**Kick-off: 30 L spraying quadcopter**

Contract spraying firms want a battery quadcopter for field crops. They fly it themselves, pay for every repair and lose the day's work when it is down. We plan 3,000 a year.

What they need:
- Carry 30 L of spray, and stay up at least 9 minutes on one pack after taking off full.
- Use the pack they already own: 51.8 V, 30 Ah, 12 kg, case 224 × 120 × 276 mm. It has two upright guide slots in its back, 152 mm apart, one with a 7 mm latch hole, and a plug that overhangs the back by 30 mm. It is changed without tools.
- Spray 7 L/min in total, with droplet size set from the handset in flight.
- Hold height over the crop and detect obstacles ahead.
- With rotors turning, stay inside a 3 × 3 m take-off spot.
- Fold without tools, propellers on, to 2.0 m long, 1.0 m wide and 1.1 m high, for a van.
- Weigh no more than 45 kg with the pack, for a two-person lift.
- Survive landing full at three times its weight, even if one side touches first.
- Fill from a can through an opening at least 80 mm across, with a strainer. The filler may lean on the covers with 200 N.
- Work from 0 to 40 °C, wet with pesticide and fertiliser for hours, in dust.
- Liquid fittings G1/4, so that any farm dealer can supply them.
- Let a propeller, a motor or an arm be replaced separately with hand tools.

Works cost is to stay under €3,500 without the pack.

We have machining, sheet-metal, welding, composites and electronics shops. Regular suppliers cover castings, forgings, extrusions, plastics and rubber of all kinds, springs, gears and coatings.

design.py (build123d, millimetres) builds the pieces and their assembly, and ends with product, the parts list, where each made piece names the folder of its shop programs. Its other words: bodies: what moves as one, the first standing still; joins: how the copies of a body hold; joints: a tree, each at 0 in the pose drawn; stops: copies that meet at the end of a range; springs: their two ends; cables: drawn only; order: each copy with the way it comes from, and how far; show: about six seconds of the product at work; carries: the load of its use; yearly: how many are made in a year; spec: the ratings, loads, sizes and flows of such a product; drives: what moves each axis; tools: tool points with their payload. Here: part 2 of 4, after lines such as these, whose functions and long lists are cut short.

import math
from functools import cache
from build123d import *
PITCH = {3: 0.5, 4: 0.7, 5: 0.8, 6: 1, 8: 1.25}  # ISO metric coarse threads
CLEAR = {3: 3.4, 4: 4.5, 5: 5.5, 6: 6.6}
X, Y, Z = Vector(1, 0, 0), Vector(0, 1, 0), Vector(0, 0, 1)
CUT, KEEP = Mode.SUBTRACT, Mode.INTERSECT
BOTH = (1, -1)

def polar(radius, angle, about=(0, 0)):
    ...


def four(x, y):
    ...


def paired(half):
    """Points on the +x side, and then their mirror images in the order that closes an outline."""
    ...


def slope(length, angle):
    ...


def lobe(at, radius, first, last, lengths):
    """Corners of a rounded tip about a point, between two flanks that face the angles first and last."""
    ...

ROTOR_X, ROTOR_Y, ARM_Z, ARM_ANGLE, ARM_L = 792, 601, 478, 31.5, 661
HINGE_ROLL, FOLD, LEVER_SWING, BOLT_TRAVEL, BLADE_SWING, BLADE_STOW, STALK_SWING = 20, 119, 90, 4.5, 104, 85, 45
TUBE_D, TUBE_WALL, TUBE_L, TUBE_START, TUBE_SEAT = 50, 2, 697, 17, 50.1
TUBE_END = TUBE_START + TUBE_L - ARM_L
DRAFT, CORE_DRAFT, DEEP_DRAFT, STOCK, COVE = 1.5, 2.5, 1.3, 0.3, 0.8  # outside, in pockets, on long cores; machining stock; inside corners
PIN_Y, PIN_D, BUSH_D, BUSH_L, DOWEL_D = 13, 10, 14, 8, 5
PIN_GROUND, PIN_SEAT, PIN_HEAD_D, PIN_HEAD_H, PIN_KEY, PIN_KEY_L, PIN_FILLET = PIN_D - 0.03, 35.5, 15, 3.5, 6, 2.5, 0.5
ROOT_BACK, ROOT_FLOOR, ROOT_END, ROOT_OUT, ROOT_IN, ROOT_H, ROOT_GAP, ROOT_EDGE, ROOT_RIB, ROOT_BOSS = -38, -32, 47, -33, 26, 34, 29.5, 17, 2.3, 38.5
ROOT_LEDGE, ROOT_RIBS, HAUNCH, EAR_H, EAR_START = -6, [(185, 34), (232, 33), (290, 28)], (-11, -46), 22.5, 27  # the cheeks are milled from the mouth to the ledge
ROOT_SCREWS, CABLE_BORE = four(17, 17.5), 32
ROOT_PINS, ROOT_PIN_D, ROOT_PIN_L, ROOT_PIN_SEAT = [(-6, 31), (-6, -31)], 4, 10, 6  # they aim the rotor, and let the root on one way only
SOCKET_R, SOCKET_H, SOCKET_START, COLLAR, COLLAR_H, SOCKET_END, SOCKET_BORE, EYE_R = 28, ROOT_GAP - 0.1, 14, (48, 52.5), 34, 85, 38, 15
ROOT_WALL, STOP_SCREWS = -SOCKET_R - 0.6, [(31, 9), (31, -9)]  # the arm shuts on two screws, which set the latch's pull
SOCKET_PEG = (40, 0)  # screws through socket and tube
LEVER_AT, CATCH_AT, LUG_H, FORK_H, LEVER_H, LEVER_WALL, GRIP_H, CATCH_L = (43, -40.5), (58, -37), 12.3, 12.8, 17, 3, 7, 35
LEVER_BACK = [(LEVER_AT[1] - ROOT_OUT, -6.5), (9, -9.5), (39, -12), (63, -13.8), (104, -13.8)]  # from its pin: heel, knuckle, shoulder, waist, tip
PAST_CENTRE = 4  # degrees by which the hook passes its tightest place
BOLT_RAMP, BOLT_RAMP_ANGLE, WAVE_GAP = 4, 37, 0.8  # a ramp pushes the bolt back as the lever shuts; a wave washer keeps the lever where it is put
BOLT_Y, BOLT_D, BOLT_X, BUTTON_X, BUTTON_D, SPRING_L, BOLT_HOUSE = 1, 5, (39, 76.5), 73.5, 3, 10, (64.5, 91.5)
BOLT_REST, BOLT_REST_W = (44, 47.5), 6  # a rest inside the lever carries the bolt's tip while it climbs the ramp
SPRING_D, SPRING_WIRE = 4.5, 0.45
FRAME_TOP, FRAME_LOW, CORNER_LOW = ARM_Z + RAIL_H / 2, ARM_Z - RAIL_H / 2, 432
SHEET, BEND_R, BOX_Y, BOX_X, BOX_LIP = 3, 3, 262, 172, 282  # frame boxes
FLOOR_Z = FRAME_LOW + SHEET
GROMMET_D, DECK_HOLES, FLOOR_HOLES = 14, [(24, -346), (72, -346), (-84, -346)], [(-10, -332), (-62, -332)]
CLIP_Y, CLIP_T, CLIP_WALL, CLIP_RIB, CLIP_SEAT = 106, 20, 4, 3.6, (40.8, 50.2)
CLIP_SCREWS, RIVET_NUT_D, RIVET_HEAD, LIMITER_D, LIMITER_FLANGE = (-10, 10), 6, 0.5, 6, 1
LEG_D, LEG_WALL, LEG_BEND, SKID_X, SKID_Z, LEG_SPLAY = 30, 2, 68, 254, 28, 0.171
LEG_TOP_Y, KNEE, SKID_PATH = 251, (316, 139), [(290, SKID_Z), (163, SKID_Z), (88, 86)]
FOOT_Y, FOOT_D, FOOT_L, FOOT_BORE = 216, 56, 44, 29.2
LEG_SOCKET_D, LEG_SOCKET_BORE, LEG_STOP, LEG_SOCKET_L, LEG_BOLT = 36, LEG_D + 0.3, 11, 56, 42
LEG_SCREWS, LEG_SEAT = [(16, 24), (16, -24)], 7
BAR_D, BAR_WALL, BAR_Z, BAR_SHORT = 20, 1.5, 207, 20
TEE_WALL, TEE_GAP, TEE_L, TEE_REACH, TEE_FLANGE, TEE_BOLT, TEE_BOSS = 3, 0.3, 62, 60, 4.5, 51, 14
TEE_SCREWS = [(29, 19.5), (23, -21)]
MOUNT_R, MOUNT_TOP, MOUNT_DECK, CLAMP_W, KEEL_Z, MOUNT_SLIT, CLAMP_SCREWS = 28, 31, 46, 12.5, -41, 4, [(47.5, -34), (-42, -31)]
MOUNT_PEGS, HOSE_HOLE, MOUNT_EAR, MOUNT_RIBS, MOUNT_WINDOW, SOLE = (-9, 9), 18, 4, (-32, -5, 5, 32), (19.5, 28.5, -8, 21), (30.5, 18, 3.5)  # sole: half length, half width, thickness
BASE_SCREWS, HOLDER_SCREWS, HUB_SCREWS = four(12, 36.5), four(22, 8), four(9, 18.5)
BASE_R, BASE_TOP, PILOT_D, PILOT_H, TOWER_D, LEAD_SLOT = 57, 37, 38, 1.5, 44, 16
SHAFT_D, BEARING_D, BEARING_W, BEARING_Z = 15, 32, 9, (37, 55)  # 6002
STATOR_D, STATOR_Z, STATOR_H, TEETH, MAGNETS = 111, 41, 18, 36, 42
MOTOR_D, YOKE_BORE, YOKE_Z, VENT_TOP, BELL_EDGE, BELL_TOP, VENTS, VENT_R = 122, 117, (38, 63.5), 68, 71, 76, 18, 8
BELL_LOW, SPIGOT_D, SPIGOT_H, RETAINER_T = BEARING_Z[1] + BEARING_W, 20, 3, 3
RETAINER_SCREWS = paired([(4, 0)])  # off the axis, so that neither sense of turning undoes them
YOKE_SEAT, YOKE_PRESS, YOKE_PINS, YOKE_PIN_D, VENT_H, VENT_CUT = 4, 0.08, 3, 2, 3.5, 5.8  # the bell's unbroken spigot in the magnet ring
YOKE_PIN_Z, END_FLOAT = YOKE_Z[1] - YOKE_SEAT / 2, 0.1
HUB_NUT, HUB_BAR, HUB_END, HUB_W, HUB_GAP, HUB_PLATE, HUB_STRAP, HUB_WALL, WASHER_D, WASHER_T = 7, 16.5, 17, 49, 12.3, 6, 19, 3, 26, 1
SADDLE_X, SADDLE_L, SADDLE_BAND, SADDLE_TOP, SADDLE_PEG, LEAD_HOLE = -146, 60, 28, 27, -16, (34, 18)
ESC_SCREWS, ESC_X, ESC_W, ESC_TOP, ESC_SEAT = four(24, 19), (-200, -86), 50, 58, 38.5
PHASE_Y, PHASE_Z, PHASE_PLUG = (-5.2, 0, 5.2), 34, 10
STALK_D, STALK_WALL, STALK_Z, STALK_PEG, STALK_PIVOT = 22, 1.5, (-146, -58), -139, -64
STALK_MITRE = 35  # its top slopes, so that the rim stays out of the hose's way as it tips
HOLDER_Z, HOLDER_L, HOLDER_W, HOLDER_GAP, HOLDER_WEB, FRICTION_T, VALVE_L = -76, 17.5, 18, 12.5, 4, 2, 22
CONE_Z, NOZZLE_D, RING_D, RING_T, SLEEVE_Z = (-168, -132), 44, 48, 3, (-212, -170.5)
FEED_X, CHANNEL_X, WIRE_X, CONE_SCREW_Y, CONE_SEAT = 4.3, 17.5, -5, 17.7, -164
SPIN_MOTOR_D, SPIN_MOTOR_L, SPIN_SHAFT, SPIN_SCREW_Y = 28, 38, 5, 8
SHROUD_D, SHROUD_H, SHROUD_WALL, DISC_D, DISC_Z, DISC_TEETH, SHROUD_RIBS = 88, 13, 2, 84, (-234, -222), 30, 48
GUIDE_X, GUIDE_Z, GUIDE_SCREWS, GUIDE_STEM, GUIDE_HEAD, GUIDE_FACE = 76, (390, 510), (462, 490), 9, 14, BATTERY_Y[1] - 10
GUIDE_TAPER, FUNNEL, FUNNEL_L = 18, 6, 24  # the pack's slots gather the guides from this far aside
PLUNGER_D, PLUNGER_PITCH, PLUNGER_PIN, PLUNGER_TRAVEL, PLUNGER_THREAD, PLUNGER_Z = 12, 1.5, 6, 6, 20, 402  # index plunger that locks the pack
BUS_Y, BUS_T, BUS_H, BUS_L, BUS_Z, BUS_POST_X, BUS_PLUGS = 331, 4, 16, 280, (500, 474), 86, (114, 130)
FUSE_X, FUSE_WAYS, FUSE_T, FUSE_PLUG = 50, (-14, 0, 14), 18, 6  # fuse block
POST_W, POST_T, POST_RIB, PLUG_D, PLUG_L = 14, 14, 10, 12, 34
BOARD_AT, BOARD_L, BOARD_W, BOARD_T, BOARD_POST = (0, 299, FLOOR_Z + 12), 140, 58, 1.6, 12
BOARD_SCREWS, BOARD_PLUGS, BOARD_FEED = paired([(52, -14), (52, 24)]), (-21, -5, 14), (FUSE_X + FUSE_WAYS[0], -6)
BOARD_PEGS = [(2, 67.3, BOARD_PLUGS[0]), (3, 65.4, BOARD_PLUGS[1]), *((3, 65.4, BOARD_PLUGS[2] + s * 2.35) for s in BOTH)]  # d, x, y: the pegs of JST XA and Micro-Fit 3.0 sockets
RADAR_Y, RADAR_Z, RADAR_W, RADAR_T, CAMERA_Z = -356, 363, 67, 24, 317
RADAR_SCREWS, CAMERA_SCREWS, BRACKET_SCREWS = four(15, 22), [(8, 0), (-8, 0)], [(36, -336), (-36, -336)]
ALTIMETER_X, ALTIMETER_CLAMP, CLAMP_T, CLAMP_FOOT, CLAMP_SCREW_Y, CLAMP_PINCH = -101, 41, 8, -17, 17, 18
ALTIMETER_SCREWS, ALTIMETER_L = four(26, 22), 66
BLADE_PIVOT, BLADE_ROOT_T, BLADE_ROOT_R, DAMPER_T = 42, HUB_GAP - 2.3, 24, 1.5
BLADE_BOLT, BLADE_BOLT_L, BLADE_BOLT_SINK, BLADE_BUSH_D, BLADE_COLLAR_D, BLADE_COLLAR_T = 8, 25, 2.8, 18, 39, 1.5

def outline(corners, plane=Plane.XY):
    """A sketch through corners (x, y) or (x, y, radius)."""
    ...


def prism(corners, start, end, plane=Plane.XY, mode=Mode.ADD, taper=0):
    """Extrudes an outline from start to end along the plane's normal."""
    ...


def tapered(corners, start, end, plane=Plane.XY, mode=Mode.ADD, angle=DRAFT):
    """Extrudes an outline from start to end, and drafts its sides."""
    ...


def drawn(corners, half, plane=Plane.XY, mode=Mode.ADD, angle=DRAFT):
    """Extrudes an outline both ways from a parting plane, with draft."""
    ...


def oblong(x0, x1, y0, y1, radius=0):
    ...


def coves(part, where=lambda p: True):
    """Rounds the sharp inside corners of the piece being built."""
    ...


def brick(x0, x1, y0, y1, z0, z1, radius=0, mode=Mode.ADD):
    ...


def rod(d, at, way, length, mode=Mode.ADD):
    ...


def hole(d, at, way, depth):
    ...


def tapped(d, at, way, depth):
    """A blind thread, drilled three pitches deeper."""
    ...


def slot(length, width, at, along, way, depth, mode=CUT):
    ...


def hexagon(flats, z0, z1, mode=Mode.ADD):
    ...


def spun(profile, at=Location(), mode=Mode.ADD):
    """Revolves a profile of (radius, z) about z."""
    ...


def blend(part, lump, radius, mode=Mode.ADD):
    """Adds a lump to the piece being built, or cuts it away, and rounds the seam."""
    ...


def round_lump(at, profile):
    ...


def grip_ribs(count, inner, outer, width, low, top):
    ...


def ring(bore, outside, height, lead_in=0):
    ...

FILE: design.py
def make_arm_clip(drilled=True):
    """Holds a folded arm, which lifts the upper jaw to pass its lip; the grade is 74 Shore D. x points away from the rail, y up from its middle."""
    (x, y), w = CLIP_SEAT, CLIP_WALL
    shape = [(0, -20), (39, -20, 2), (39, 4, 8), (63, y - 39, 2), (63, y - 26, 3), (x, y - 30, 10), (x - 26, y - 28, 22), (x - 26, y + 28, 20), (x - 3, y + 30.4, 6), (x + 9, y + 29, 12),
             (x + 19, y + 19, 2.5), (63, y + 26, 2), (63, y + 42, 2), (12, y + 42, 4), (0, y + 22, 4), (0, 14.5), (RIVET_HEAD, 14), (RIVET_HEAD, -14), (0, -14.5)]
    ribs = [(20, 0, 0), (0, 31, 0), (0, y, 0), (x + 5, 15, 90), *((x + along, y + 35, 90) for along in (-19, -6, 7))]
    with BuildSketch(Plane.XY.offset(CLIP_T / 2)) as pockets:
        add(outline(shape))
        offset(amount=-w)
        for *at, angle in ribs:
            with Locations(tuple(at)):
                Rectangle(50, CLIP_RIB, rotation=angle, mode=CUT)
    with BuildPart() as clip:
        prism(shape, 0, CLIP_T / 2, taper=1)
        extrude(pockets.sketch, amount=(CLIP_RIB - CLIP_T) / 2, taper=1, mode=CUT)
        mirror(about=Plane.XY)
        for at in CLIP_SCREWS if drilled else ():
            hole(LIMITER_D, (0, at, 0), X, 70)
            hole(8.5, (RIVET_HEAD + w, at, 0), X, 70)
    return clip.part


# ---------------------------------------------------------------- landing gear
def leg_point(y, z, side=1):
    return Vector(side * (SKID_X - (z - SKID_Z) * LEG_SPLAY), y, z)


def leg_plane(side, end):
    """z down the leg from the corner block's underside, x toward the middle of the aircraft."""
    top = leg_point(end * LEG_TOP_Y, CORNER_LOW, side)
    down = (leg_point(end * KNEE[0], KNEE[1], side) - top).normalized()
    return Plane(top, x_dir=down * down.Z - Z, z_dir=down)


def leg_seat(side, end):
    leg = leg_plane(side, end)
    return Plane(leg.origin, x_dir=(-leg.z_dir.X, -leg.z_dir.Y, 0), z_dir=-Z)


def tee_plane(side, end):
    """x along the crossbar from the leg's axis; the leg lies in the plane, its top toward +y."""
    leg = leg_plane(side, end)
    return Plane(leg.origin + leg.z_dir * ((BAR_Z - CORNER_LOW) / leg.z_dir.Z), x_dir=X * -side, z_dir=(X * side).cross(leg.z_dir))


def skid_corners():
    half = [leg_plane(1, 1).from_local_coords((0, 0, LEG_STOP)), *(leg_point(*p) for p in (KNEE, *SKID_PATH))]
    return [*half, *(Vector(p.X, -p.Y, p.Z) for p in reversed(half))]


def make_skid():
    with BuildPart() as skid:
        with BuildLine() as path:
            FilletPolyline(*skid_corners(), radius=LEG_BEND)
        with BuildSketch(leg_plane(1, 1).offset(LEG_STOP)):
            Circle(LEG_D / 2)
            Circle(LEG_D / 2 - LEG_WALL, mode=CUT)
        sweep(path=path.wire())
        for end in BOTH:
            leg = leg_plane(1, end)
            hole(CLEAR[5], leg.from_local_coords((-20, 0, LEG_BOLT)), leg.x_dir, 40)
    return skid.part


def leg_socket_seat():
    return Plane.XY.rotated((0, leg_plane(1, 1).z_dir.get_angle(-Z), 0))


@cache
def leg_socket_casting():
    seat, r, bore = leg_socket_seat(), LEG_SOCKET_D / 2, LEG_SOCKET_BORE / 2 - STOCK
    flank = lambda z: (r + slope(LEG_BOLT - 5 - z, 0.7), z)
    with BuildPart() as socket:
        tapered([(-r - 4, -14, 12), (13, -37, 9), (27.5, -28, 8), (27.5, 28, 8), (13, 37, 9), (-r - 4, 14, 12)], -10, 20)
        split(bisect_by=-seat.offset(LEG_SEAT))
        blend(socket, round_lump(Location(), [(0, -10), flank(-10), flank(LEG_SOCKET_L), (0, LEG_SOCKET_L)]), 1.5)
        split(bisect_by=seat.offset(-STOCK))
        spun([(0, -10), (LEG_D / 2 - LEG_WALL - 1, -10), (LEG_D / 2 - LEG_WALL - 0.2, LEG_STOP + STOCK), (bore - slope(LEG_SOCKET_L - LEG_STOP, DEEP_DRAFT), LEG_STOP + STOCK), (bore, LEG_SOCKET_L), (0, LEG_SOCKET_L)], mode=CUT)
    return socket.part


def make_leg_socket():
    seat = leg_socket_seat()
    with BuildPart() as socket:
        add(leg_socket_casting())
        split(bisect_by=seat)
        hole(LEG_SOCKET_BORE, (0, 0, LEG_STOP), Z, LEG_SOCKET_L)
        hole(CLEAR[5], (-20, 0, LEG_BOLT), X, 40)
        for x, y in LEG_SCREWS:
            hole(CLEAR[6], seat.from_local_coords((x, y, 0)), seat.z_dir, LEG_SEAT)
    return socket.part


def make_foot():
    r, h = FOOT_D / 2, FOOT_L / 2
    half = [(FOOT_BORE / 2, h), (r - 7, h, 2), (r, h - 6, 3), (r, 8, 1.5), (r - 7, 7.5, 1), (r - 7, 5, 1), (r, 4.5, 1.5)]
    with BuildPart() as foot:
        spun([*half, *((p[0], -p[1], *p[2:]) for p in reversed(half))])
    return foot.part


def crossbar_sizes():
    """Half its length, and where its bolts stand."""
    x = tee_plane(1, 1).origin.X
    return round(x - BAR_SHORT), x - TEE_BOLT


def make_crossbar():
    half, bolt = crossbar_sizes()
    with BuildPart() as bar:
        rod(BAR_D, (-half, 0, 0), X, 2 * half)
        hole(BAR_D - 2 * BAR_WALL, (-half, 0, 0), X, 2 * half)
        for s in BOTH:
            hole(CLEAR[4], (s * bolt, 0, -BAR_D), Z, 2 * BAR_D)
    return bar.part


def tee_leg_way():
    return Vector(*polar(1, leg_plane(1, 1).z_dir.get_angle(X)))


def tee_room():
    with BuildPart() as room:
        rod(LEG_D, tee_leg_way() * -40, tee_leg_way(), 80)
        rod(BAR_D, (0, 0, 0), X, TEE_REACH + 8)
    return room.part


@cache
def make_tee_half_a():
    up, r = tee_leg_way(), LEG_D / 2 + TEE_WALL
    corner = lambda along, out: tuple(up * along + up.cross(Z) * out)[:2]
    with BuildPart() as tee:
        spun([(0, -TEE_L / 2 - 1), (r, -TEE_L / 2), (r, TEE_L / 2), (0, TEE_L / 2 + 1)], Plane((0, 0, 0), x_dir=-Z, z_dir=up).location)
        blend(tee, round_lump(Plane((0, 0, 0), x_dir=Z, z_dir=X).location, oblong(0, BAR_D / 2 + TEE_WALL, 0, TEE_REACH + 1)), TEE_WALL / 2)
        split(bisect_by=Plane((TEE_REACH, 0, 0), z_dir=(-1, 0, -0.015)))
        prism([corner(30, 10), (*corner(30, 30), 5), (48, 11), (48, -11), (*corner(-27, 30), 5), corner(-27, 10)], 0, TEE_FLANGE, taper=2)
        spun([(0, 0), (5.6, 0), (5, TEE_BOSS), (0, TEE_BOSS)], Pos(TEE_BOLT, 0))
        split(bisect_by=Plane.XY.offset(TEE_GAP))
        add(tee_room(), mode=CUT)
        for x, y in [*TEE_SCREWS, (TEE_BOLT, 0)]:
            hole(CLEAR[4], (x, y, 0), Z, 20)
    return tee.part


def make_tee_half_b():
    with BuildPart() as tee:
        mirror(make_tee_half_a(), Plane.XY)
    return tee.part


# ---------------------------------------------------------------- arm folds
@cache
def root_channel():
    """The room between the cheeks, which widens toward its mouth, and the hollow of the haunch."""
    mouth, far, (x, y) = ROOT_GAP - STOCK, ROOT_IN + 40, HAUNCH
    half = lambda at: mouth + slope(at - ROOT_IN, DEEP_DRAFT)
    with BuildPart() as hollow:
        prism([(x - 19, -22), (x - 18.5, y + 12.5, 2.5), (x - 1, y + 3.5, 4), (x + 22, -22)], -20, 20)
        prism([(-22, -16), (y, -15), (y, 15), (-22, 16)], -40, 40, Plane.YZ, KEEP)
        fillet(hollow.edges().filter_by(lambda e: abs(e.center().Z) > 10 and e.center().Y < -23), 2)
    with BuildPart() as room:
        prism([(ROOT_WALL, -half(ROOT_WALL), 12), (far, -half(far)), (far, half(far)), (ROOT_WALL, half(ROOT_WALL), 12)], ROOT_BACK, ROOT_END + 10, Plane.YZ)
        split(bisect_by=Plane((ROOT_FLOOR, ROOT_IN, 0), z_dir=X.rotate(Axis.Z, DEEP_DRAFT)))
        fillet(room.faces().sort_by(Axis.X)[0].edges().sort_by(Axis.Y)[:-1], 2)
        add(hollow.part)
    return room.part


@cache
def root_flank():
    """The room outside the flank, between its ears and between the gussets of its haunch."""
    (x, y), near, far = HAUNCH, LEVER_H - 0.8, -80
    half = near + slope(ROOT_OUT - far, CORE_DRAFT)
    with BuildPart() as room:
        prism([(x, far), (x + 2, y + 1, 4), (x + 16, ROOT_OUT, 25), (ROOT_END + 10, ROOT_OUT), (ROOT_END + 10, far)], -30, 30)
        prism([(ROOT_OUT, -near), (far, -half), (far, half), (ROOT_OUT, near)], -40, 70, Plane.YZ, KEEP)
        fillet(room.edges().filter_by(lambda e: abs(e.center().Z) > 10 and e.center().Y > far + 1 and e.center().X < ROOT_END), COVE)
    return room.part


def root_bore():
    with BuildPart() as core:
        r = CABLE_BORE / 2
        spun([(0, ROOT_BACK - 40), (r + slope(47, 3.5), ROOT_BACK - 40), (r - slope(3, 3.5), ROOT_FLOOR + 3), (0, ROOT_FLOOR + 3)], Rot(0, 90, 0))
    return core.part


def root_ribs():
    """The rim of a cheek, which runs out over the shoulder, and its boss with the ribs round it."""
    top, low, wide = ROOT_H + ROOT_RIB, EAR_H - 2, 3.4
    with BuildPart() as ribs:
        for angle, length in ROOT_RIBS:
            prism(paired([(wide / 2, 0), (wide / 2, length, 1.5)]), ROOT_H, top, Plane((0, PIN_Y, 0), x_dir=polar(1, angle - 90)), taper=12)
        with BuildPart():
            prism([(ROOT_OUT + 0.3, low), (40, low), (40, top), (ROOT_OUT + 0.3, top, ROOT_EDGE - 2)], ROOT_BACK - 2, ROOT_END + 2, Plane.YZ)
            tapered(oblong(ROOT_BACK + 6, ROOT_END - wide, -60, ROOT_IN - wide, 4), top, low, mode=CUT, angle=6)
        spun([(0, ROOT_H - 2), (13.6, ROOT_H - 2), (10.3, ROOT_BOSS, 1), (0, ROOT_BOSS)], Pos(0, PIN_Y))
    return ribs.part


@cache
def root_casting():
    (x, y), back, seat = HAUNCH, ROOT_BACK - STOCK - slope(ROOT_H, 1), PIN_HEAD_D / 2 + 0.4
    with BuildPart() as root:
        prism([(ROOT_OUT, -ROOT_H, ROOT_EDGE), (40, -ROOT_H), (40, ROOT_H), (ROOT_OUT, ROOT_H, ROOT_EDGE)], back - 2, ROOT_END + 2, Plane.YZ)
        ribs = root_ribs()
        add(ribs)
        mirror(ribs, Plane.XY)
        drawn([(back - 2, -25), (back - 2, ROOT_OUT), (x - 4, y, 4), (x + 4, y, 4), (x + 36, ROOT_WALL - 2), (x + 36, -25)], EAR_H - 1)
        drawn([(back, -60), (ROOT_END, -60), (ROOT_END, ROOT_IN + 0.5, 8), (back, ROOT_IN + 0.5)], 45, mode=KEEP, angle=1)
        drawn(lobe(LEVER_AT, 6.3, -135, 24, (24, 11)), EAR_H)
        for room in (root_channel(), root_flank(), root_bore()):
            add(room, mode=CUT)
        for turn in (0, 180):
            spun([(0, PIN_SEAT - 2), (PIN_D / 2 - 1.2, PIN_SEAT - 2), (PIN_D / 2 + 0.8, PIN_SEAT), (seat, PIN_SEAT), (seat + 0.4, ROOT_BOSS + 1), (0, ROOT_BOSS + 1)], Pos(0, PIN_Y) * Rot(turn, 0, 0), CUT)
    return root.part


def cheek_cut():
    return [(ROOT_END + 12, ROOT_GAP), (ROOT_FLOOR + 0.8, ROOT_GAP, 5.2), (ROOT_FLOOR + 0.8, -ROOT_GAP, 5.2), (ROOT_END + 12, -ROOT_GAP)]


def make_hinge_root():
    with BuildPart() as root:
        add(root_casting())
        split(bisect_by=Plane.YZ.offset(ROOT_BACK))
        prism(cheek_cut(), -ROOT_LEDGE, -40, Plane.XZ, CUT)
        brick(EAR_START - 4, 60, -60, ROOT_OUT, -LEVER_H - 0.1, LEVER_H + WAVE_GAP, mode=CUT)
        hole(PIN_D, (0, PIN_Y, -ROOT_BOSS), Z, 2 * ROOT_BOSS)
        hole(DOWEL_D, (*LEVER_AT, -EAR_H), Z, 2 * EAR_H)
        for x, z in STOP_SCREWS:
            hole(5, (x, ROOT_OUT, z), Y, 10)
        for y, z in ROOT_SCREWS:
            hole(CLEAR[6], (ROOT_BACK, y, z), X, 10)
            hole(11, (ROOT_FLOOR, y, z), X, 3)
        for y, z in ROOT_PINS:
            hole(ROOT_PIN_D + 0.05, (ROOT_BACK, y, z), X, ROOT_PIN_L - ROOT_PIN_SEAT + 0.5)
    return root.part


def tube_core(mouth, end):
    """Cores a tube's seat along x, and leaves stock for boring."""
    r, out = TUBE_SEAT / 2 - STOCK, mouth + math.copysign(40, mouth - end)
    with BuildPart() as core:
        spun([(0, out), (r + slope(40, DEEP_DRAFT), out), (r - slope(abs(mouth - end), DEEP_DRAFT), end), (0, end)], Rot(0, 90, 0))
    return core.part


@cache
def socket_throat():
    """The room between the eyes, and the cables' way into the tube."""
    half, r = SOCKET_H - BUSH_L - 0.4, SOCKET_BORE / 2
    with BuildPart() as room:
        prism([(SOCKET_START, -half, 2), (-50, -half - slope(64, 1.8)), (-50, half + slope(64, 1.8)), (SOCKET_START, half, 2)], -35, 35, Plane.XZ)
        spun([(0, SOCKET_START), (r, SOCKET_START), (r - 0.3, TUBE_START + STOCK), (0, TUBE_START + STOCK)], Rot(0, 90, 0))
    return room.part


@cache
def socket_casting():
    r, (x, y), pad, top = SOCKET_R, CATCH_AT, ROOT_LEDGE + 0.8, SOCKET_H + STOCK
    crest = LEVER_AT[1] + BOLT_Y - BOLT_D / 2 - 1
    foot = crest - slope(BOLT_RAMP, 90 - BOLT_RAMP_ANGLE)
    with BuildPart() as pocket:
        prism([(SOCKET_START + 3, PIN_Y, 3), (COLLAR[0] - 1, PIN_Y, 3), (COLLAR[0] - 1, r - 3, 3), (SOCKET_START + 3, r - 3, 3)], top + 1, 19, taper=3)
        hole(2 * r, (0, 0, 0), X, SOCKET_END)
    with BuildPart() as socket:
        spun([(0, SOCKET_START - 2), (r, SOCKET_START - 2), (r, SOCKET_END), (0, SOCKET_END)], Rot(0, 90, 0))
        drawn([(SOCKET_START - 1.5, -40), (99, -40), (99, 40), (SOCKET_START - 1.5, 40)], 40, mode=KEEP)
        drawn([(COLLAR[0] + 2, r + 0.4), (-EYE_R, r + 0.4, EYE_R), (-EYE_R, PIN_Y - EYE_R - 0.4, EYE_R), (COLLAR[0] + 2, pad)], top, angle=1)
        with BuildPart() as collar:
            drawn([(COLLAR[0], -r - 0.8), (COLLAR[1], -r - 0.8), (COLLAR[1], r + 0.4), (COLLAR[0], r + 0.4)], COLLAR_H, angle=1)
            fillet(collar.edges().filter_by(Axis.X).filter_by(lambda e: e.center().Y < 0 and abs(e.center().Z) > 1), ROOT_EDGE - 3)
        drawn([(EAR_START - 2, -20), (EAR_START - 2, -r - 0.2, 1), (x - 3, -r - 0.2, 1.5), (x - 6, y - 5.5, 5), (x + 6.6, y - 5.5, 5), (x + 2, -20)], LUG_H)
        drawn([(x, -20), (x, y - 4), (SOCKET_END - 6, y - 4), (SOCKET_END - 6, -20)], 2)
        drawn([(SOCKET_END - 8, -20), (SOCKET_END - 8, foot, 2), (SOCKET_END - BOLT_RAMP, foot, 1), (SOCKET_END, crest), (SOCKET_END - 0.5, -20)], 4.5)
        add(socket_throat(), mode=CUT)
        add(tube_core(SOCKET_END, TUBE_START + STOCK), mode=CUT)
        add(pocket.part, mode=CUT)
        mirror(pocket.part, Plane.XY, mode=CUT)
        coves(socket, lambda p: p.Y > PIN_Y - 1 and SOCKET_START + 2.5 < p.X < COLLAR[0] - 0.5 and math.hypot(p.Y, p.Z) > r - 1)
        for turn in (0, 180):
            spun([(0, 15), (BUSH_D / 2 - 1.1, 15), (BUSH_D / 2 - STOCK, top), (0, top)], Pos(0, PIN_Y) * Rot(turn, 0, 0), CUT)
            spun([(0, 2), (1.6, 2), (DOWEL_D / 2 - STOCK, LUG_H), (0, LUG_H)], Pos(x, y) * Rot(turn, 0, 0), CUT)
    return socket.part


def make_arm_socket():
    with BuildPart() as socket:
        add(socket_casting())
        for s in BOTH:
            brick(-20, COLLAR[0] - 0.3, -40, 40, s * SOCKET_H, s * 40, mode=CUT)
        spun([(0, TUBE_START), (TUBE_SEAT / 2, TUBE_START), (TUBE_SEAT / 2, SOCKET_END - 0.8), (TUBE_SEAT / 2 + 0.8, SOCKET_END), (0, SOCKET_END)], Rot(0, 90, 0), CUT)
        for d, at in ((BUSH_D, (0, PIN_Y)), (DOWEL_D, CATCH_AT), (5, SOCKET_PEG)):
            hole(d, (*at, -SOCKET_H), Z, 2 * SOCKET_H)
        hole(BOLT_D + 0.2, (SOCKET_END, LEVER_AT[1] + BOLT_Y, 0), -X, BOLT_RAMP + 1)
    return socket.part


def fold_pin_profile(stock=0):
    r, head, tail, top = PIN_GROUND / 2 + stock, PIN_HEAD_D / 2, 0.2 - PIN_SEAT, PIN_SEAT + PIN_HEAD_H
    return [(0, tail), (PIN_GROUND / 2 - 0.6, tail), (r, tail + 1.2 + 2 * stock), (r, PIN_SEAT - stock, PIN_FILLET), (head, PIN_SEAT - stock, 0.3), (head, top, 1), (0, top)]


def make_fold_pin():
    top = PIN_SEAT + PIN_HEAD_H
    with BuildPart() as pin:
        spun(fold_pin_profile())
        hexagon(PIN_KEY, top, top - PIN_KEY_L, CUT)
        tapped(5, (0, 0, 0.2 - PIN_SEAT), Z, 12)
    return pin.part


@cache
def lever_channel():
    """The room between the lever's two hooks; it narrows with the lever."""
    _, knuckle, shoulder, waist, _ = LEVER_BACK
    wide = slope(40, CORE_DRAFT)
    side = [(-20, FORK_H + wide), (shoulder[0], FORK_H + wide, 10), (waist[0] - 2 + wide, GRIP_H - LEVER_WALL + wide * 0.6, 2 + wide)]
    with BuildPart() as room:
        prism([*side, *((p[0], -p[1], *p[2:]) for p in side[::-1])], -35, 15, Plane.XZ, taper=CORE_DRAFT)
        prism([(-25, -0.3), *((x, y + LEVER_WALL, 40) for x, y in (knuckle, shoulder)), (waist[0] + 5, waist[1] + LEVER_WALL - 0.3), (waist[0] + 5, 40), (-25, 40)], -20, 20, mode=KEEP)
        tapered(oblong(*BOLT_REST, -BOLT_REST_W / 2, BOLT_REST_W / 2), BOLT_D / 2 - BOLT_Y, 15, Plane.XZ, CUT, -3.5)
        fillet(room.edges().filter_by(lambda e: e.bounding_box().max.Y < 0 and e.center().X > -15), COVE)
    return room.part


def lever_pocket():
    """Cores the grip out behind the bolt's barrel, and the start of its bore."""
    (start, end), y = BOLT_HOUSE, LEVER_BACK[-1][1] + LEVER_WALL + 0.4
    with BuildPart() as room:
        prism([(y, -4.4, 2), (BOLT_Y - 4.6, -4.4, 2), (BOLT_Y - 4.6, 4.4, 2), (y, 4.4, 2)], end + 1, start + 2, Plane.YZ, taper=2)
        spun([(0, end - 11), (1.6, end - 11), (2.3, end + 1), (0, end + 1)], Pos(0, BOLT_Y) * Rot(0, 90, 0))
        brick(end + 1, end + 50, y, BOLT_Y + 3, -4.4, 4.4)
    return room.part

@cache
def lever_casting():
    """Its two hooks slide over the catch pin; their flat passes its tightest place just before the lever is home."""
    pin = Vector(CATCH_AT) - Vector(LEVER_AT)
    out = pin.normalized().rotate(Axis.Z, PAST_CENTRE)
    hook = lambda beyond, ahead, radius: (*tuple(pin + out * beyond + Z.cross(out) * ahead)[:2], radius)
    r, (house, end), (heel, knuckle, shoulder, waist, tip) = DOWEL_D / 2 + slope(LEVER_H - FORK_H - 0.4, DRAFT), BOLT_HOUSE, LEVER_BACK
    way = BUTTON_D / 2 + slope(GRIP_H - BOLT_D / 2, 3.5)
    side = [(-20, LEVER_H), (shoulder[0], LEVER_H, 12), (waist[0], GRIP_H, 12), (end, GRIP_H), (tip[0] + 1, GRIP_H - 0.6)]
    with BuildPart() as lever:
        drawn([(*heel, 2), *((*p, 40) for p in (knuckle, shoulder, waist)), (*tip, 1), (tip[0], tip[1] + LEVER_WALL, 1), (end, tip[1] + LEVER_WALL + 0.3), (end, BOLT_Y + 6.5, 3), (house + 5, BOLT_Y + 6.5, 7),
               (house, -3, 4), (shoulder[0], 2, 30), hook(9, 2.5, 5), hook(r - 1, 4.5, 0), (6, 6.5, 4), (heel[0] + 1, 6.5, 6.5), (heel[0], -2.5, 2)], LEVER_H + 1)
        prism([*side, *((p[0], -p[1], *p[2:]) for p in side[::-1])], -30, 30, Plane.XZ, KEEP)
        add(lever_channel(), mode=CUT)
        add(lever_pocket(), mode=CUT)
        for s in BOTH:
            prism([hook(r, 8, 0), hook(r, -r, r), hook(-r - 0.8, -r, r), hook(-r - 0.8, 8, 0)], s * LEVER_H, s * (FORK_H - 1), mode=CUT, taper=DRAFT)
            tapered(oblong(BUTTON_X - way, BUTTON_X + BOLT_TRAVEL + way, BOLT_Y - way - 0.15, BOLT_Y + way + 0.15, way), s * GRIP_H, 0, mode=CUT, angle=3.5)
    return lever.part


def make_latch_lever():
    house, end = BOLT_HOUSE
    with BuildPart() as lever:
        add(lever_casting())
        hole(DOWEL_D + 0.05, (0, 0, -LEVER_H), Z, 2 * LEVER_H)
        hole(BOLT_D, (end, BOLT_Y, 0), -X, end - house + 3)
        hole(6, (end, BOLT_Y, 0), -X, 7)
    return lever.part


def make_safety_bolt():
    r, length = BOLT_D / 2 - 0.05, BOLT_X[1] - BOLT_X[0]
    with BuildPart() as bolt:
        spun([(0, 0), (r - 0.8, 0), (r, 0.5), (r, length - 0.3), (r - 0.3, length), (0, length)])
        hole(BUTTON_D, (-5, 0, BUTTON_X - BOLT_X[0]), X, 10)
    return bolt.part


def make_bolt_button():
    r, head = BUTTON_D / 2 - 0.02, GRIP_H + 0.3
    with BuildPart() as button:
        spun([(0, -2.5), (r - 0.3, -2.5), (r, -1.8), (r, head), (4, head), (4, head + 1), (3.2, head + 1.8), (0, head + 1.8)])
    return button.part


def make_bolt_spring():
    return ring(SPRING_D - 2 * SPRING_WIRE, SPRING_D, SPRING_L)


# ---------------------------------------------------------------- drives
def hose_core():
    with BuildPart() as core:
        tapered(oblong(-19.5, 19.5, -HOSE_HOLE / 2 - 2, HOSE_HOLE / 2 + 2, 5), KEEL_Z - 30, -18, angle=2)
    return core.part


@cache
def mount_casting():
    r, (length, width, thick), plan, (near, far, low, high) = MOUNT_R, SOLE, Plane.XZ, MOUNT_WINDOW
    under, top, sole = MOUNT_TOP - MOUNT_EAR - 0.9, MOUNT_TOP + STOCK + slope(MOUNT_DECK, 0.8), KEEL_Z - STOCK - slope(width, 1)
    with BuildPart() as deck:
        for x in MOUNT_RIBS:
            drawn(oblong(x - 1.9, x + 1.9, 8, under + 2), MOUNT_DECK, plan, angle=1)
        spun([(0, 14), (r - 4, 14), (MOUNT_DECK - 2, under + 1), (0, under + 1)], mode=KEEP)
        drawn(oblong(-50, 50, under, top), MOUNT_DECK + 1, plan, angle=0.8)
        rod(2 * MOUNT_DECK, (0, 0, 0), Z, 40, KEEP)
    with BuildPart() as mount:
        rod(2 * r, (-TUBE_END, 0, 0), X, 2 * TUBE_END)
        for s in BOTH:
            for end in BOTH:
                tapered(oblong(end * near, end * far, low, high, 3), s * (r + 1), s * 12, plan, CUT, CORE_DRAFT)
        add(deck.part)
        drawn(oblong(4.5 - length, length - 4.5, KEEL_Z + 1, -18), HOSE_HOLE / 2 + 4, plan)
        drawn(oblong(-length, length, sole, KEEL_Z + thick), width, plan, angle=1)
        for x, z in CLAMP_SCREWS:
            drawn([(x - 4.1, -20), (x - 4.1, z - 4.6, 3), (x + 4.1, z - 4.6, 3), (x + 4.1, -20)], CLAMP_W, plan)
        for x, y in four(14.5, width):
            tapered(oblong(x - 4, x + 4, KEEL_Z - 5, KEEL_Z + 8), y, y - math.copysign(3, y), plan, CUT, 20)
        for core in (tube_core(TUBE_END, 0), tube_core(-TUBE_END, 0), hose_core()):
            add(core, mode=CUT)
        coves(mount, lambda p: p.Z > -30 and math.hypot(p.Y, p.Z) > r - 0.1)
    return mount.part


def make_motor_mount():
    with BuildPart() as mount:
        add(mount_casting())
        brick(-60, 60, -60, 60, KEEL_Z, MOUNT_TOP, mode=KEEP)
        hole(TUBE_SEAT, (-TUBE_END, 0, 0), X, 2 * TUBE_END)
        for x, z in CLAMP_SCREWS:
            hole(CLEAR[4], (x, 0, z), Y, CLAMP_W)
            hole(4, (x, 0, z), -Y, CLAMP_W)
        brick(-60, 60, -MOUNT_SLIT / 2, MOUNT_SLIT / 2, -50, 0, mode=CUT)
        hole(PILOT_D, (0, 0, MOUNT_TOP), -Z, PILOT_H + 0.5)
        for x in MOUNT_PEGS:
            hole(3, (x, -30, 0), Y, 60)
        for x, y in BASE_SCREWS:
            hole(CLEAR[4], (x, y, MOUNT_TOP), -Z, MOUNT_EAR)
            hole(8, (x, y, MOUNT_TOP - MOUNT_EAR), -Z, 5)
        for x, y in HOLDER_SCREWS:
            tapped(4, (x, y, KEEL_Z), Z, 9.5)
    return mount.part


@cache
def saddle_casting():
    """A ring round the arm tube, with flanks that rise to a flat deck."""
    half, deck, (length, width) = SADDLE_L / 2, ESC_W / 2 - 2, LEAD_HOLE
    touch = math.degrees(math.atan2(SADDLE_TOP, deck) - math.acos(MOUNT_R / math.hypot(deck, SADDLE_TOP)))
    with BuildPart() as pockets:
        for s in BOTH:
            tapered(oblong(-20, 20, s * 13.5, s * (deck - 2), 2), SADDLE_TOP, 20.5, angle=3)
        hole(2 * MOUNT_R, (-half, 0, 0), X, SADDLE_L)
    with BuildPart() as saddle:
        with BuildSketch(Plane.YZ):
            with BuildLine():
                Polyline(*paired([polar(MOUNT_R, touch), (deck, SADDLE_TOP)]))
                ThreePointArc(polar(MOUNT_R, 180 - touch), (0, -MOUNT_R), polar(MOUNT_R, touch))
            make_face()
        extrude(amount=half, both=True)
        tapered(oblong(SADDLE_BAND - half, 40, -40, 40), -6, -40, mode=CUT, angle=-DRAFT)
        tapered(oblong(-length / 2, length / 2, -width / 2, width / 2, width / 2 - 1), 20, SADDLE_TOP, mode=CUT, angle=-4)
        for core in (pockets.part, tube_core(half, 0), tube_core(-half, 0)):
            add(core, mode=CUT)
    return saddle.part


def make_controller_saddle():
    with BuildPart() as saddle:
        add(saddle_casting())
        hole(TUBE_SEAT, (-SADDLE_L / 2, 0, 0), X, SADDLE_L)
        hole(3, (SADDLE_PEG, -30, 0), Y, 60)
        for x, y in ESC_SCREWS:
            tapped(3, (x, y, SADDLE_TOP), -Z, 5.5)
    return saddle.part


def tube_cap_room():
    with BuildPart() as room:
        spun([(0, -10), (20.7, -10), (20.5, 0), (20.1, 13, 2), (14, 17.5, 2), (0, 17.5)])
    return room.part


def make_tube_cap():
    r = TUBE_D / 2 - TUBE_WALL
    with BuildPart() as rib:
        prism([(21, 1), (27, 1), (26.3, 14, 4), (16, 19.2), (15, 16)], -2, 2, Plane.XZ)
        tapered(oblong(0, 40, -1.35, 1.35), 0, 20, mode=KEEP, angle=1)
    with BuildPart() as cap:
        spun([(0, -8), (r - 0.5, -8), (r - 0.1, -3), (r - 0.05, 0), (27.5, 0), (27.3, 3), (23.5, 3.5), (23, 14.5, 4), (15, 20, 4), (0, 20)])
        for k in range(10):
            add(Rot(0, 0, 36 * k) * rib.part)
        add(tube_cap_room(), mode=CUT)
    return cap.part


def make_motor_base():
    """The lower bearing is pressed in; the upper one slides in its seat (H7) and floats along the axis."""
    slip, ledge = BEARING_D / 2 + 0.006, BEARING_Z[1] - END_FLOAT
    seat, tower, pilot, low = BEARING_D / 2 - 0.01, TOWER_D / 2 - 0.02, PILOT_D / 2 - 0.03, MOUNT_TOP - PILOT_H
    with BuildPart() as base:
        spun([(seat + 0.5, low), (pilot - 0.4, low), (pilot, low + 0.4), (pilot, MOUNT_TOP), (BASE_R - 2, MOUNT_TOP), (BASE_R, MOUNT_TOP + 2), (BASE_R, BASE_TOP), (tower + 3, BASE_TOP), (tower + 3, STATOR_Z),
              (tower, STATOR_Z), (tower, BELL_LOW - 1), (tower - 0.5, BELL_LOW - 0.5), (seat + 0.5, BELL_LOW - 0.5), (slip, BELL_LOW - 1), (slip, ledge), (seat - 2, ledge),
              (seat - 2, BEARING_Z[0] + BEARING_W), (seat, BEARING_Z[0] + BEARING_W), (seat, low + 0.5)])
        brick(-70, -42, -LEAD_SLOT / 2, LEAD_SLOT / 2, 20, 40, 4.5, CUT)
        for x, y in BASE_SCREWS:
            hole(4, (x, y, BASE_TOP), -Z, 10)
    return base.part


def yoke_pin_ways():
    return [Vector(polar(1, 360 * k / YOKE_PINS - 180 / VENTS)) for k in range(YOKE_PINS)]


def yoke_pin_holes():
    for way in yoke_pin_ways():
        hole(YOKE_PIN_D, way * MOTOR_D / 2 + Z * YOKE_PIN_Z, -way, 6)


def make_motor_bell():
    r, spigot, bore = MOTOR_D / 2, (YOKE_BORE + YOKE_PRESS) / 2, SHAFT_D / 2
    low = YOKE_Z[1] - YOKE_SEAT
    with BuildPart() as bell:
        spun([(bore + 0.5, BELL_TOP), (28, BELL_TOP), (r - 0.6, BELL_EDGE), (r, BELL_EDGE - 0.6), (r, YOKE_Z[1]), (spigot, YOKE_Z[1]), (spigot, low + 0.4), (spigot - 0.3, low), (spigot - 2, low),
              (spigot - 2, VENT_TOP), (10, VENT_TOP), (10, BELL_LOW), (bore, BELL_LOW), (bore, BELL_TOP - 0.5)])
        with Locations((0, 0, VENT_TOP - VENT_H / 2)), PolarLocations(r + VENT_R - VENT_CUT, VENTS):
            Cylinder(VENT_R, VENT_H, mode=CUT)
        yoke_pin_holes()
        for x, y in HUB_SCREWS:
            hole(4, (x, y, BELL_TOP), -Z, 10)
    return bell.part


def make_motor_shaft():
    """The upper bearing is pressed on (k5); the lower one slides on (g5), so that the bell comes off with no load on the balls."""
    slip = SHAFT_D / 2 - 0.005
    r, low, top, head = SHAFT_D / 2 + 0.004, BEARING_Z[0] + 0.2, BELL_TOP + SPIGOT_H, SPIGOT_D / 2 - 0.02
    with BuildPart() as shaft:
        spun([(0, low), (r - 0.5, low), (slip, low + 1), (slip, BEARING_Z[1] - 2), (r, BEARING_Z[1] - 1), (r, BELL_LOW), (r + 0.02, BELL_LOW + 1), (r + 0.02, BELL_TOP), (head, BELL_TOP), (head, top - 0.5), (head - 0.5, top), (0, top)])
        for x, y in RETAINER_SCREWS:
            tapped(4, (x, y, low), Z, 8.5)
    return shaft.part


def make_bearing_spacer():
    """Stands between the inner rings, so that the retainer clamps them and not the balls."""
    return ring(SHAFT_D + 0.2, 19, BEARING_Z[1] - BEARING_Z[0] - BEARING_W)


def make_shaft_retainer():
    """Carries the rotor's lift into the lower bearing."""
    with BuildPart() as retainer:
        rod(20, (0, 0, 0), Z, RETAINER_T)
        for x, y in RETAINER_SCREWS:
            hole(CLEAR[4], (x, y, 0), Z, RETAINER_T)
    return retainer.part


def hub_outline(inset=0):
    end = lobe((BLADE_PIVOT - 1, 0), HUB_END - inset, -74, 74, (0, 0))[1]
    x = end[0] - slope(HUB_W / 2 - inset, 74)
    return paired([(x, inset - HUB_W / 2, 20 - inset), end, (x, HUB_W / 2 - inset, 20 - inset)])


@cache
def hub_room():
    """The hollow under the pedestal, between its bosses and ribs."""
    roof = HUB_BAR - HUB_WALL - 0.5
    with BuildPart() as room:
        tapered(hub_outline(HUB_WALL), -STOCK, roof, angle=CORE_DRAFT)
        fillet(room.edges().group_by(Axis.Z)[-1], COVE)
        spun([(0, -STOCK), (SPIGOT_D / 2 + HUB_WALL, -STOCK), (SPIGOT_D / 2 + HUB_WALL + 0.6, roof), (0, roof)], mode=CUT)
        tapered(oblong(-BLADE_PIVOT, BLADE_PIVOT, -1.5, 1.5), HUB_NUT + 1, roof, mode=CUT, angle=-CORE_DRAFT)
        for s in BOTH:
            spun([(0, HUB_NUT), (8.5, HUB_NUT), (8.9, roof), (0, roof)], Pos(s * BLADE_PIVOT, 0), CUT)
            spun([(0, HUB_NUT), (BLADE_BOLT / 2 - 0.4, HUB_NUT), (BLADE_BOLT / 2 - 0.9, HUB_BAR), (0, HUB_BAR)], Pos(s * BLADE_PIVOT, 0))
        for x, y in HUB_SCREWS:
            tapered(oblong(x - 4.2, x + 4.2, y - math.copysign(4.2, y), 2 * y, 4), -STOCK, roof, mode=CUT, angle=-CORE_DRAFT)
            spun([(0, -STOCK), (2.1, -STOCK), (1.4, HUB_BAR), (0, HUB_BAR)], Pos(x, y))
        spun([(0, -STOCK), (SPIGOT_D / 2 - STOCK, -STOCK), (SPIGOT_D / 2 - 0.6, SPIGOT_H + 0.2), (7, SPIGOT_H + 0.2), (6, HUB_BAR + HUB_GAP), (0, HUB_BAR + HUB_GAP)])
    return room.part


@cache
def hub_casting():
    with BuildPart() as hub:
        tapered(hub_outline(), -STOCK, HUB_BAR)
        fillet(hub.edges().group_by(Axis.Z)[-1], 1.2)
        blend(hub, round_lump(Pos(0, 0, HUB_BAR), [(0, -1), (9.3, -1), (9, HUB_GAP), (0, HUB_GAP)]), COVE)
        add(hub_room(), mode=CUT)
    return hub.part


def make_propeller_hub():
    with BuildPart() as hub:
        add(hub_casting())
        split(bisect_by=Plane.XY)
        hole(SPIGOT_D, (0, 0, 0), Z, SPIGOT_H + 0.5)
        for x, y in HUB_SCREWS:
            hole(CLEAR[4], (x, y, 0), Z, HUB_BAR)
        for s in BOTH:
            hole(BLADE_BOLT, (s * BLADE_PIVOT, 0, 0), Z, HUB_BAR)
    return hub.part


def make_hub_plate():
    with BuildPart() as plate:
        with BuildSketch() as discs:
            with Locations(paired([(BLADE_PIVOT, 0)])):
                Circle(HUB_END)
            Rectangle(2 * BLADE_PIVOT, HUB_STRAP)
            fillet(discs.vertices().filter_by(lambda v: abs(v.Y) > 1), 6.5)
        extrude(amount=HUB_PLATE - 3.5)
        slot(2 * (BLADE_PIVOT + HUB_END - 3), HUB_STRAP, (0, 0, 0), X, Z, HUB_PLATE, Mode.ADD)
        for s in BOTH:
            hole(BLADE_BOLT, (s * BLADE_PIVOT, 0, 0), Z, HUB_PLATE)
            hole(13.5, (s * BLADE_PIVOT, 0, HUB_PLATE), -Z, BLADE_BOLT_SINK)
    return plate.part


# ---------------------------------------------------------------- nozzles
def make_stalk_holder():
    """A fork in which the stalk tips outward, so that it passes the skid when the arm folds. Its back and front walls are the stops."""
    r, web, front, (c, s) = STALK_D / 2, KEEL_Z - HOLDER_WEB, 14, polar(1, STALK_SWING)
    low, high = STALK_PIVOT - 8, STALK_PIVOT + (r - front * c) / s
    with BuildPart() as holder:
        brick(-27, 27, -HOLDER_W, HOLDER_W, web, KEEL_Z, 5)
        brick(-HOLDER_L, HOLDER_L, -HOLDER_W, HOLDER_W, HOLDER_Z, web, 2)
        brick(-r, front, -HOLDER_GAP, HOLDER_GAP, HOLDER_Z, web, 4.3, CUT)
        prism(paired([(r + 0.5, low, 3.3), (r + 0.5, web, 3.3)]), -30, -5, Plane.YZ, CUT)
        brick(0, 30, -HOLDER_GAP, HOLDER_GAP, HOLDER_Z, high, mode=CUT)
        hole(HOSE_HOLE, (0, 0, KEEL_Z), -Z, HOLDER_WEB)
        for x, y in HOLDER_SCREWS:
            hole(CLEAR[4], (x, y, KEEL_Z), -Z, HOLDER_WEB)
        hole(4, (0, -30, STALK_PIVOT), Y, 60)
    return holder.part


def make_stalk():
    with BuildPart() as stalk:
        rod(STALK_D, (0, 0, STALK_Z[0]), Z, -STALK_Z[0])
        split(bisect_by=Plane((0, 0, STALK_Z[1]), z_dir=-Z.rotate(Axis.Y, STALK_MITRE)))
        hole(STALK_D - 2 * STALK_WALL, (0, 0, 0), -Z, 200)
        for d, z in ((3.1, STALK_PEG), (4.1, STALK_PIVOT)):
            hole(d, (0, -20, z), Y, 40)
    return stalk.part


def make_nozzle_cone():
    (low, top), spigot = CONE_Z, STALK_D / 2 - STALK_WALL - 0.1
    with BuildPart() as cone:
        spun([(0, low), (NOZZLE_D / 2, low), (NOZZLE_D / 2, low + 2), (spigot, low + 21.8), (spigot, top - 0.5), (spigot - 0.5, top), (0, top)])
        for d, x in ((8, FEED_X), (6, WIRE_X)):
            hole(d - PITCH[d], (x, 0, top), -Z, 40)
            hole(d, (x, 0, top), -Z, 1.5 * d + 2)
        slot(CHANNEL_X - FEED_X + 5, 5, ((CHANNEL_X + FEED_X) / 2, 0, low), X, Z, 3)
        for s in BOTH:
            tapped(3, (0, s * spigot, STALK_PEG), Y * -s, 4.3)
            hole(CLEAR[3], (0, s * CONE_SCREW_Y, low), Z, 10)
            hole(6, (0, s * CONE_SCREW_Y, CONE_SEAT), Z, 20)
    return cone.part


def make_nozzle_gasket():
    with BuildPart() as seal:
        rod(RING_D, (0, 0, 0), Z, RING_T)
        for d, x, y in ((4, CHANNEL_X, 0), (4.2, WIRE_X, 0), (CLEAR[3], 0, CONE_SCREW_Y), (CLEAR[3], 0, -CONE_SCREW_Y)):
            hole(d, (x, y, 0), Z, RING_T)
    return seal.part


def sleeve_grooves():
    return [SLEEVE_Z[0] + 12 + 4 * k for k in range(6)]


def make_motor_sleeve():
    (low, top), r = SLEEVE_Z, NOZZLE_D / 2
    with BuildPart() as sleeve:
        rod(NOZZLE_D, (0, 0, low), Z, top - low)
        hole(SPIN_MOTOR_D + 0.2, (0, 0, top), -Z, SPIN_MOTOR_L)
        hole(8, (0, 0, low), Z, 10)
        for z in sleeve_grooves():
            spun([(r - 1, z), (r + 1, z), (r + 1, z + 2), (r - 1, z + 2)], mode=CUT)
        hole(4, (CHANNEL_X, 0, low), Z, 50)
        for s in BOTH:
            tapped(3, (0, s * CONE_SCREW_Y, top), -Z, 7)
            hole(CLEAR[3], (0, s * SPIN_SCREW_Y, low), Z, 10)
    return sleeve.part


def shroud_room():
    r = SHROUD_D / 2 - SHROUD_WALL
    with BuildPart() as room:
        spun([(0, -SHROUD_H), (r, -SHROUD_H), (r - 0.9, -5.7, 1), (21, -SHROUD_WALL), (0, -SHROUD_WALL)])
    return room.part


def make_disc_shroud():
    r, w = SHROUD_D / 2, SHROUD_WALL
    with BuildPart() as rib:
        prism([(r - 1.9, -1.8), (r + 0.9, -1), (r + 0.9, 1), (r - 1.9, 1.8)], -SHROUD_H, -6, taper=1)
    with BuildPart() as shroud:
        spun([(4, 0), (21, 0), (r - 1, -4, 2.4), (r, -SHROUD_H), (4, -SHROUD_H)], Rot(0, 0, 180 / SHROUD_RIBS))
        with PolarLocations(0, SHROUD_RIBS):
            add(rib.part)
        add(shroud_room(), mode=CUT)
        for d, x, y in ((6, CHANNEL_X, 0), (CLEAR[3], 0, SPIN_SCREW_Y), (CLEAR[3], 0, -SPIN_SCREW_Y)):
            hole(d, (x, y, 0), -Z, w)
    return shroud.part


def make_spray_disc():
    """Liquid falls into the well round the hub, runs out over the dish and is broken up by the teeth."""
    r, height = DISC_D / 2, DISC_Z[1] - DISC_Z[0]
    with BuildPart() as disc:
        spun([(0, 0), (r, 0), (r - 0.1, 3), (24, 3), (20, 1.8), (5.3, 1.8, 1), (5, height), (0, height)])
        grip_ribs(DISC_TEETH, r - 5, r - 0.3, 3.4, 2, 8)
        with BuildSketch():
            Circle(SPIN_SHAFT / 2 + 0.01)
            with Locations((SPIN_SHAFT / 2 + 0.52, 0)):
                Rectangle(2, 6, mode=CUT)
        extrude(amount=height, taper=-0.55, mode=CUT)
    return disc.part


# ---------------------------------------------------------------- power and sensors
def guide_section(play=0, flare=0):
    stem, head, lip = GUIDE_STEM + play + flare, GUIDE_HEAD + play + flare, GUIDE_FACE + 6 + play + flare / 2
    return paired([(stem, BOX_Y), (stem, lip), (head, lip), (head, GUIDE_FACE - play - flare)])


def make_battery_guide():
    (low, top), seat = GUIDE_Z, GUIDE_FACE + PLUNGER_THREAD
    with BuildPart() as guide:
        prism(guide_section(), low, top)
        prism(paired([(GUIDE_HEAD, low), (GUIDE_HEAD, top - GUIDE_TAPER), (5, top)]), -GUIDE_FACE, -BOX_Y, Plane.XZ, KEEP)
        for s in BOTH:
            prism([(GUIDE_FACE + 6, top - GUIDE_TAPER - 4), (GUIDE_FACE + 6, top), (GUIDE_FACE + 1, top)], s * GUIDE_STEM, s * GUIDE_HEAD, Plane.YZ, CUT)
        prism([(seat, low), (BOX_Y, low), (BOX_Y, FLOOR_Z + 4), (seat, FLOOR_Z + 4, 8)], -GUIDE_HEAD, GUIDE_HEAD, Plane.YZ, CUT)
        for z in GUIDE_SCREWS:
            tapped(6, (0, BOX_Y, z), -Y, 15)
        hole(PLUNGER_D, (0, seat, PLUNGER_Z), -Y, PLUNGER_THREAD)
    return guide.part


def make_bus_bar():
    """Tinned, then insulated with epoxy powder, except at its contact faces."""
    with BuildPart() as bar:
        brick(-BUS_L / 2, BUS_L / 2, -BUS_H / 2, BUS_H / 2, 0, BUS_T, 2)
        hole(CLEAR[6], (0, 0, 0), Z, BUS_T)
        hole(CLEAR[4], (FUSE_X, 0, 0), Z, BUS_T)
        for s in BOTH:
            hole(CLEAR[4], (s * BUS_POST_X, 0, 0), Z, BUS_T)
            for x in BUS_PLUGS:
                hole(CLEAR[6], (s * x, 0, 0), Z, BUS_T)
    return bar.part


def make_bus_insulator():
    with BuildPart() as post:
        brick(-POST_W / 2, POST_W / 2, 0, POST_T, 0, BUS_Z[0] + BUS_H / 2 - FLOOR_Z)
        middle = sum(BUS_Z) / 2 - FLOOR_Z
        brick(-POST_W / 2, POST_W / 2, -POST_RIB, 0, middle - 2, middle + 2)  # lengthens the creepage path between the poles
        tapped(4, (0, POST_T / 2, 0), Z, 11)
        for z in BUS_Z:
            hole(4, (0, 0, z - FLOOR_Z), Y, POST_T)
    return post.part


def make_spray_board():
    with BuildPart() as board:
        brick(-BOARD_L / 2, BOARD_L / 2, -BOARD_W / 2, BOARD_W / 2, 0, BOARD_T)
        for x, y in BOARD_SCREWS:
            hole(3.2, (x, y, 0), Z, BOARD_T)
        for d, x, y in BOARD_PEGS:
            for s in BOTH:
                hole(d, (s * x, y, 0), Z, BOARD_T)
    return board.part


def make_radar_bracket():
    back = RADAR_Y + SHEET
    with BuildPart() as bracket:
        prism([(-317, FRAME_LOW), (RADAR_Y, FRAME_LOW, BEND_R + SHEET), (RADAR_Y, 300), (back, 300), (back, FRAME_LOW - SHEET, BEND_R), (-317, FRAME_LOW - SHEET)], -54, 54, Plane.YZ)
        prism(paired([(54, 450), (54, 391, 14), (23, 391, 4), (23, 331, 4), (14, 331, 3), (14, 308, 4)]), 300, 400, Plane.XZ, KEEP)
        for s in BOTH:
            slot(12, 4.5, (s * 36, RADAR_Y, 408), Z, Y, SHEET)
        for z, screws in ((RADAR_Z, RADAR_SCREWS), (CAMERA_Z, CAMERA_SCREWS)):
            hole(6, (0, RADAR_Y, z), Y, SHEET)
            for x, up in screws:
                hole(CLEAR[3], (x, RADAR_Y, z + up), Y, SHEET)
        for d, (x, y) in [(GROMMET_D + 4, FLOOR_HOLES[0]), *((CLEAR[4], p) for p in BRACKET_SCREWS)]:
            hole(d, (x, y, FRAME_LOW), -Z, SHEET)
    return bracket.part


def make_bar_clamp():
    """Pinches the crossbar, which runs along z; its foot is toward -y."""
    with BuildPart() as clamp:
        prism(paired([(22, CLAMP_FOOT), (22, -5, 2), (14, -5, 3.2), (14, 10, 7), (7, 13, 3.2), (7, 23, 2)]), -CLAMP_T / 2, CLAMP_T / 2)
        hole(BAR_D + 0.05, (0, 0, -CLAMP_T), Z, 2 * CLAMP_T)
        brick(-1, 1, 0, 30, -CLAMP_T, CLAMP_T, mode=CUT)
        hole(CLEAR[3], (0, CLAMP_PINCH, 0), X, 8)
        hole(3, (0, CLAMP_PINCH, 0), -X, 8)
        for s in BOTH:
            tapped(3, (s * CLAMP_SCREW_Y, CLAMP_FOOT, 0), Y, 6.5)
    return clamp.part


def make_altimeter_plate():
    with BuildPart() as plate:
        brick(-47, 47, -32, 32, -SHEET, 0, 4)
        for x, y in [*ALTIMETER_SCREWS, *four(ALTIMETER_CLAMP, CLAMP_SCREW_Y)]:
            hole(CLEAR[3], (x, y, 0), -Z, SHEET)
    return plate.part


# ---------------------------------------------------------------- bought units
def make_arm_tube():
    start = TUBE_END - TUBE_L
    with BuildPart() as tube:
        rod(TUBE_D, (start, 0, 0), X, TUBE_L)
        hole(TUBE_D - 2 * TUBE_WALL, (start, 0, 0), X, TUBE_L)
        hole(HOSE_HOLE + 6, (-3, 0, 0), -Z, 30)
        slot(*LEAD_HOLE, (SADDLE_X, 0, 0), X, Z, 30)
        for x in (*MOUNT_PEGS, SADDLE_X + SADDLE_PEG):
            hole(3.1, (x, -30, 0), Y, 60)
        for roll in (HINGE_ROLL, -HINGE_ROLL):
            with Locations(Pos(SOCKET_PEG[0] - ARM_L, 0, 0) * Rot(roll, 0, 0)):
                Cylinder(5.1 / 2, 60, mode=CUT)
    return tube.part


def make_stator():
    r = STATOR_D / 2
    with BuildPart() as stator:
        with BuildSketch(Plane.XY.offset(STATOR_Z)):
            Circle(42)
            with PolarLocations(48, TEETH):
                Rectangle(13, 3.4)
            with PolarLocations(r - 0.85, TEETH):
                Rectangle(1.5, 7.5)
            with PolarLocations(31, 8):
                Circle(6, mode=CUT)
        extrude(amount=STATOR_H)
        with Locations((0, 0, STATOR_Z + STATOR_H / 2)), PolarLocations(48.2, TEETH):
            Box(10.4, 6.8, STATOR_H + 5.5)
        brick(-52, -46, -7.6, 7.6, PHASE_Z - 2.5, STATOR_Z - 2)
        spun([(0, STATOR_Z), (TOWER_D / 2 + 0.6, STATOR_Z), (TOWER_D / 2, STATOR_Z + 0.6), (TOWER_D / 2, 70), (0, 70)], mode=CUT)
    return stator.part


def make_magnet_ring():
    with BuildPart() as rotor:
        rod(MOTOR_D, (0, 0, YOKE_Z[0]), Z, YOKE_Z[1] - YOKE_Z[0])
        hole(YOKE_BORE, (0, 0, 0), Z, 80)
        with Locations((0, 0, STATOR_Z + STATOR_H / 2)), PolarLocations(STATOR_D / 2 + 2, MAGNETS):
            Box(3, 6.6, STATOR_H)
        yoke_pin_holes()
    return rotor.part


def make_speed_controller():
    (x0, x1), w = ESC_X, ESC_W / 2
    with BuildPart() as esc:
        brick(x0, x1, -w, w, SADDLE_TOP, ESC_TOP - 8, 4)
        for a, b, half, top in ((x0, x0 + 7, w - 2, ESC_TOP), (-134, -102, w - 1, ESC_TOP), (x1, -64, 19, ESC_TOP - 4)):
            prism(paired([(half, SADDLE_TOP + 1), (half, top, 5)]), a, b, Plane.YZ)
        with Locations((-163.5, 0, ESC_TOP - 4)), GridLocations(6.4, 7, 9, 7):
            Box(2.4, 4.6, 8)
        with Locations((-93, 0, ESC_TOP - 4.5)), GridLocations(1, 5.4, 1, 9):
            Box(9, 2.4, 7)
        brick(-129, -107, -13, 13, ESC_TOP - 0.6, ESC_TOP, 2, CUT)
        brick(x1, -60, -9, 9, SADDLE_TOP, PHASE_Z + 5, mode=CUT)
        brick(x1, x1 + PHASE_PLUG, -8.4, 8.4, PHASE_Z - 3.5, PHASE_Z + 3.5)  # the three-pole socket for the stator's plug
        for x, y in ESC_SCREWS:
            hole(CLEAR[3], (SADDLE_X + x, y, SADDLE_TOP), Z, 20)
            hole(6.4, (SADDLE_X + x, y, ESC_SEAT), Z, 30)
    return esc.part


def shoulder_screw(d, length, thread_d, thread_l, head_d, head_h):
    r, tip = d / 2 - 0.015, -length - thread_l
    with BuildPart() as bolt:
        spun([(0, tip), (thread_d / 2, tip), (thread_d / 2, -length), (r - 0.3, -length), (r, 0.3 - length), (r, 0), (head_d / 2, 0), (head_d / 2, head_h), (0, head_h)])
        hexagon(d / 2, head_h - 2.5, head_h, CUT)
    return bolt.part


def make_disc_motor():
    low = SLEEVE_Z[1] - SPIN_MOTOR_L
    with BuildPart() as motor:
        rod(SPIN_MOTOR_D, (0, 0, low), Z, SPIN_MOTOR_L)
        hole(SPIN_SHAFT + 0.06, (0, 0, low), Z, SPIN_MOTOR_L - 5)
        hole(13, (0, 0, low + 8), Z, 20.2)
        for s in BOTH:
            hole(3, (0, s * SPIN_SCREW_Y, low), Z, 6)
    return motor.part


def make_disc_motor_rotor():
    low = SLEEVE_Z[1] - SPIN_MOTOR_L
    with BuildPart() as rotor:
        rod(SPIN_SHAFT, (0, 0, DISC_Z[0] + 0.3), Z, low + 32 - DISC_Z[0])
        brick(SPIN_SHAFT / 2 - 0.5, 5, -5, 5, *DISC_Z, mode=CUT)
        rod(7, (0, 0, DISC_Z[1]), Z, 3)
        rod(4, (0, 0, DISC_Z[0] + 0.3), -Z, 7)
        rod(12, (0, 0, low + 8.1), Z, 20)
    return rotor.part


def make_drip_valve():
    """The hose goes over its barbs before the stalk is slid down onto the cone."""
    barbs = [p for z in (VALVE_L - 10, VALVE_L - 5) for p in ((2.9, z), (3.5, z))]
    with BuildPart() as valve:
        spun([(0, -10), (4, -10), (4, 0), (2.9, 0), *barbs, (2.7, VALVE_L), (0, VALVE_L)])
        hexagon(8.5, 0, 8)
        hole(4, (0, 0, -10), Z, 40)
    return valve.part
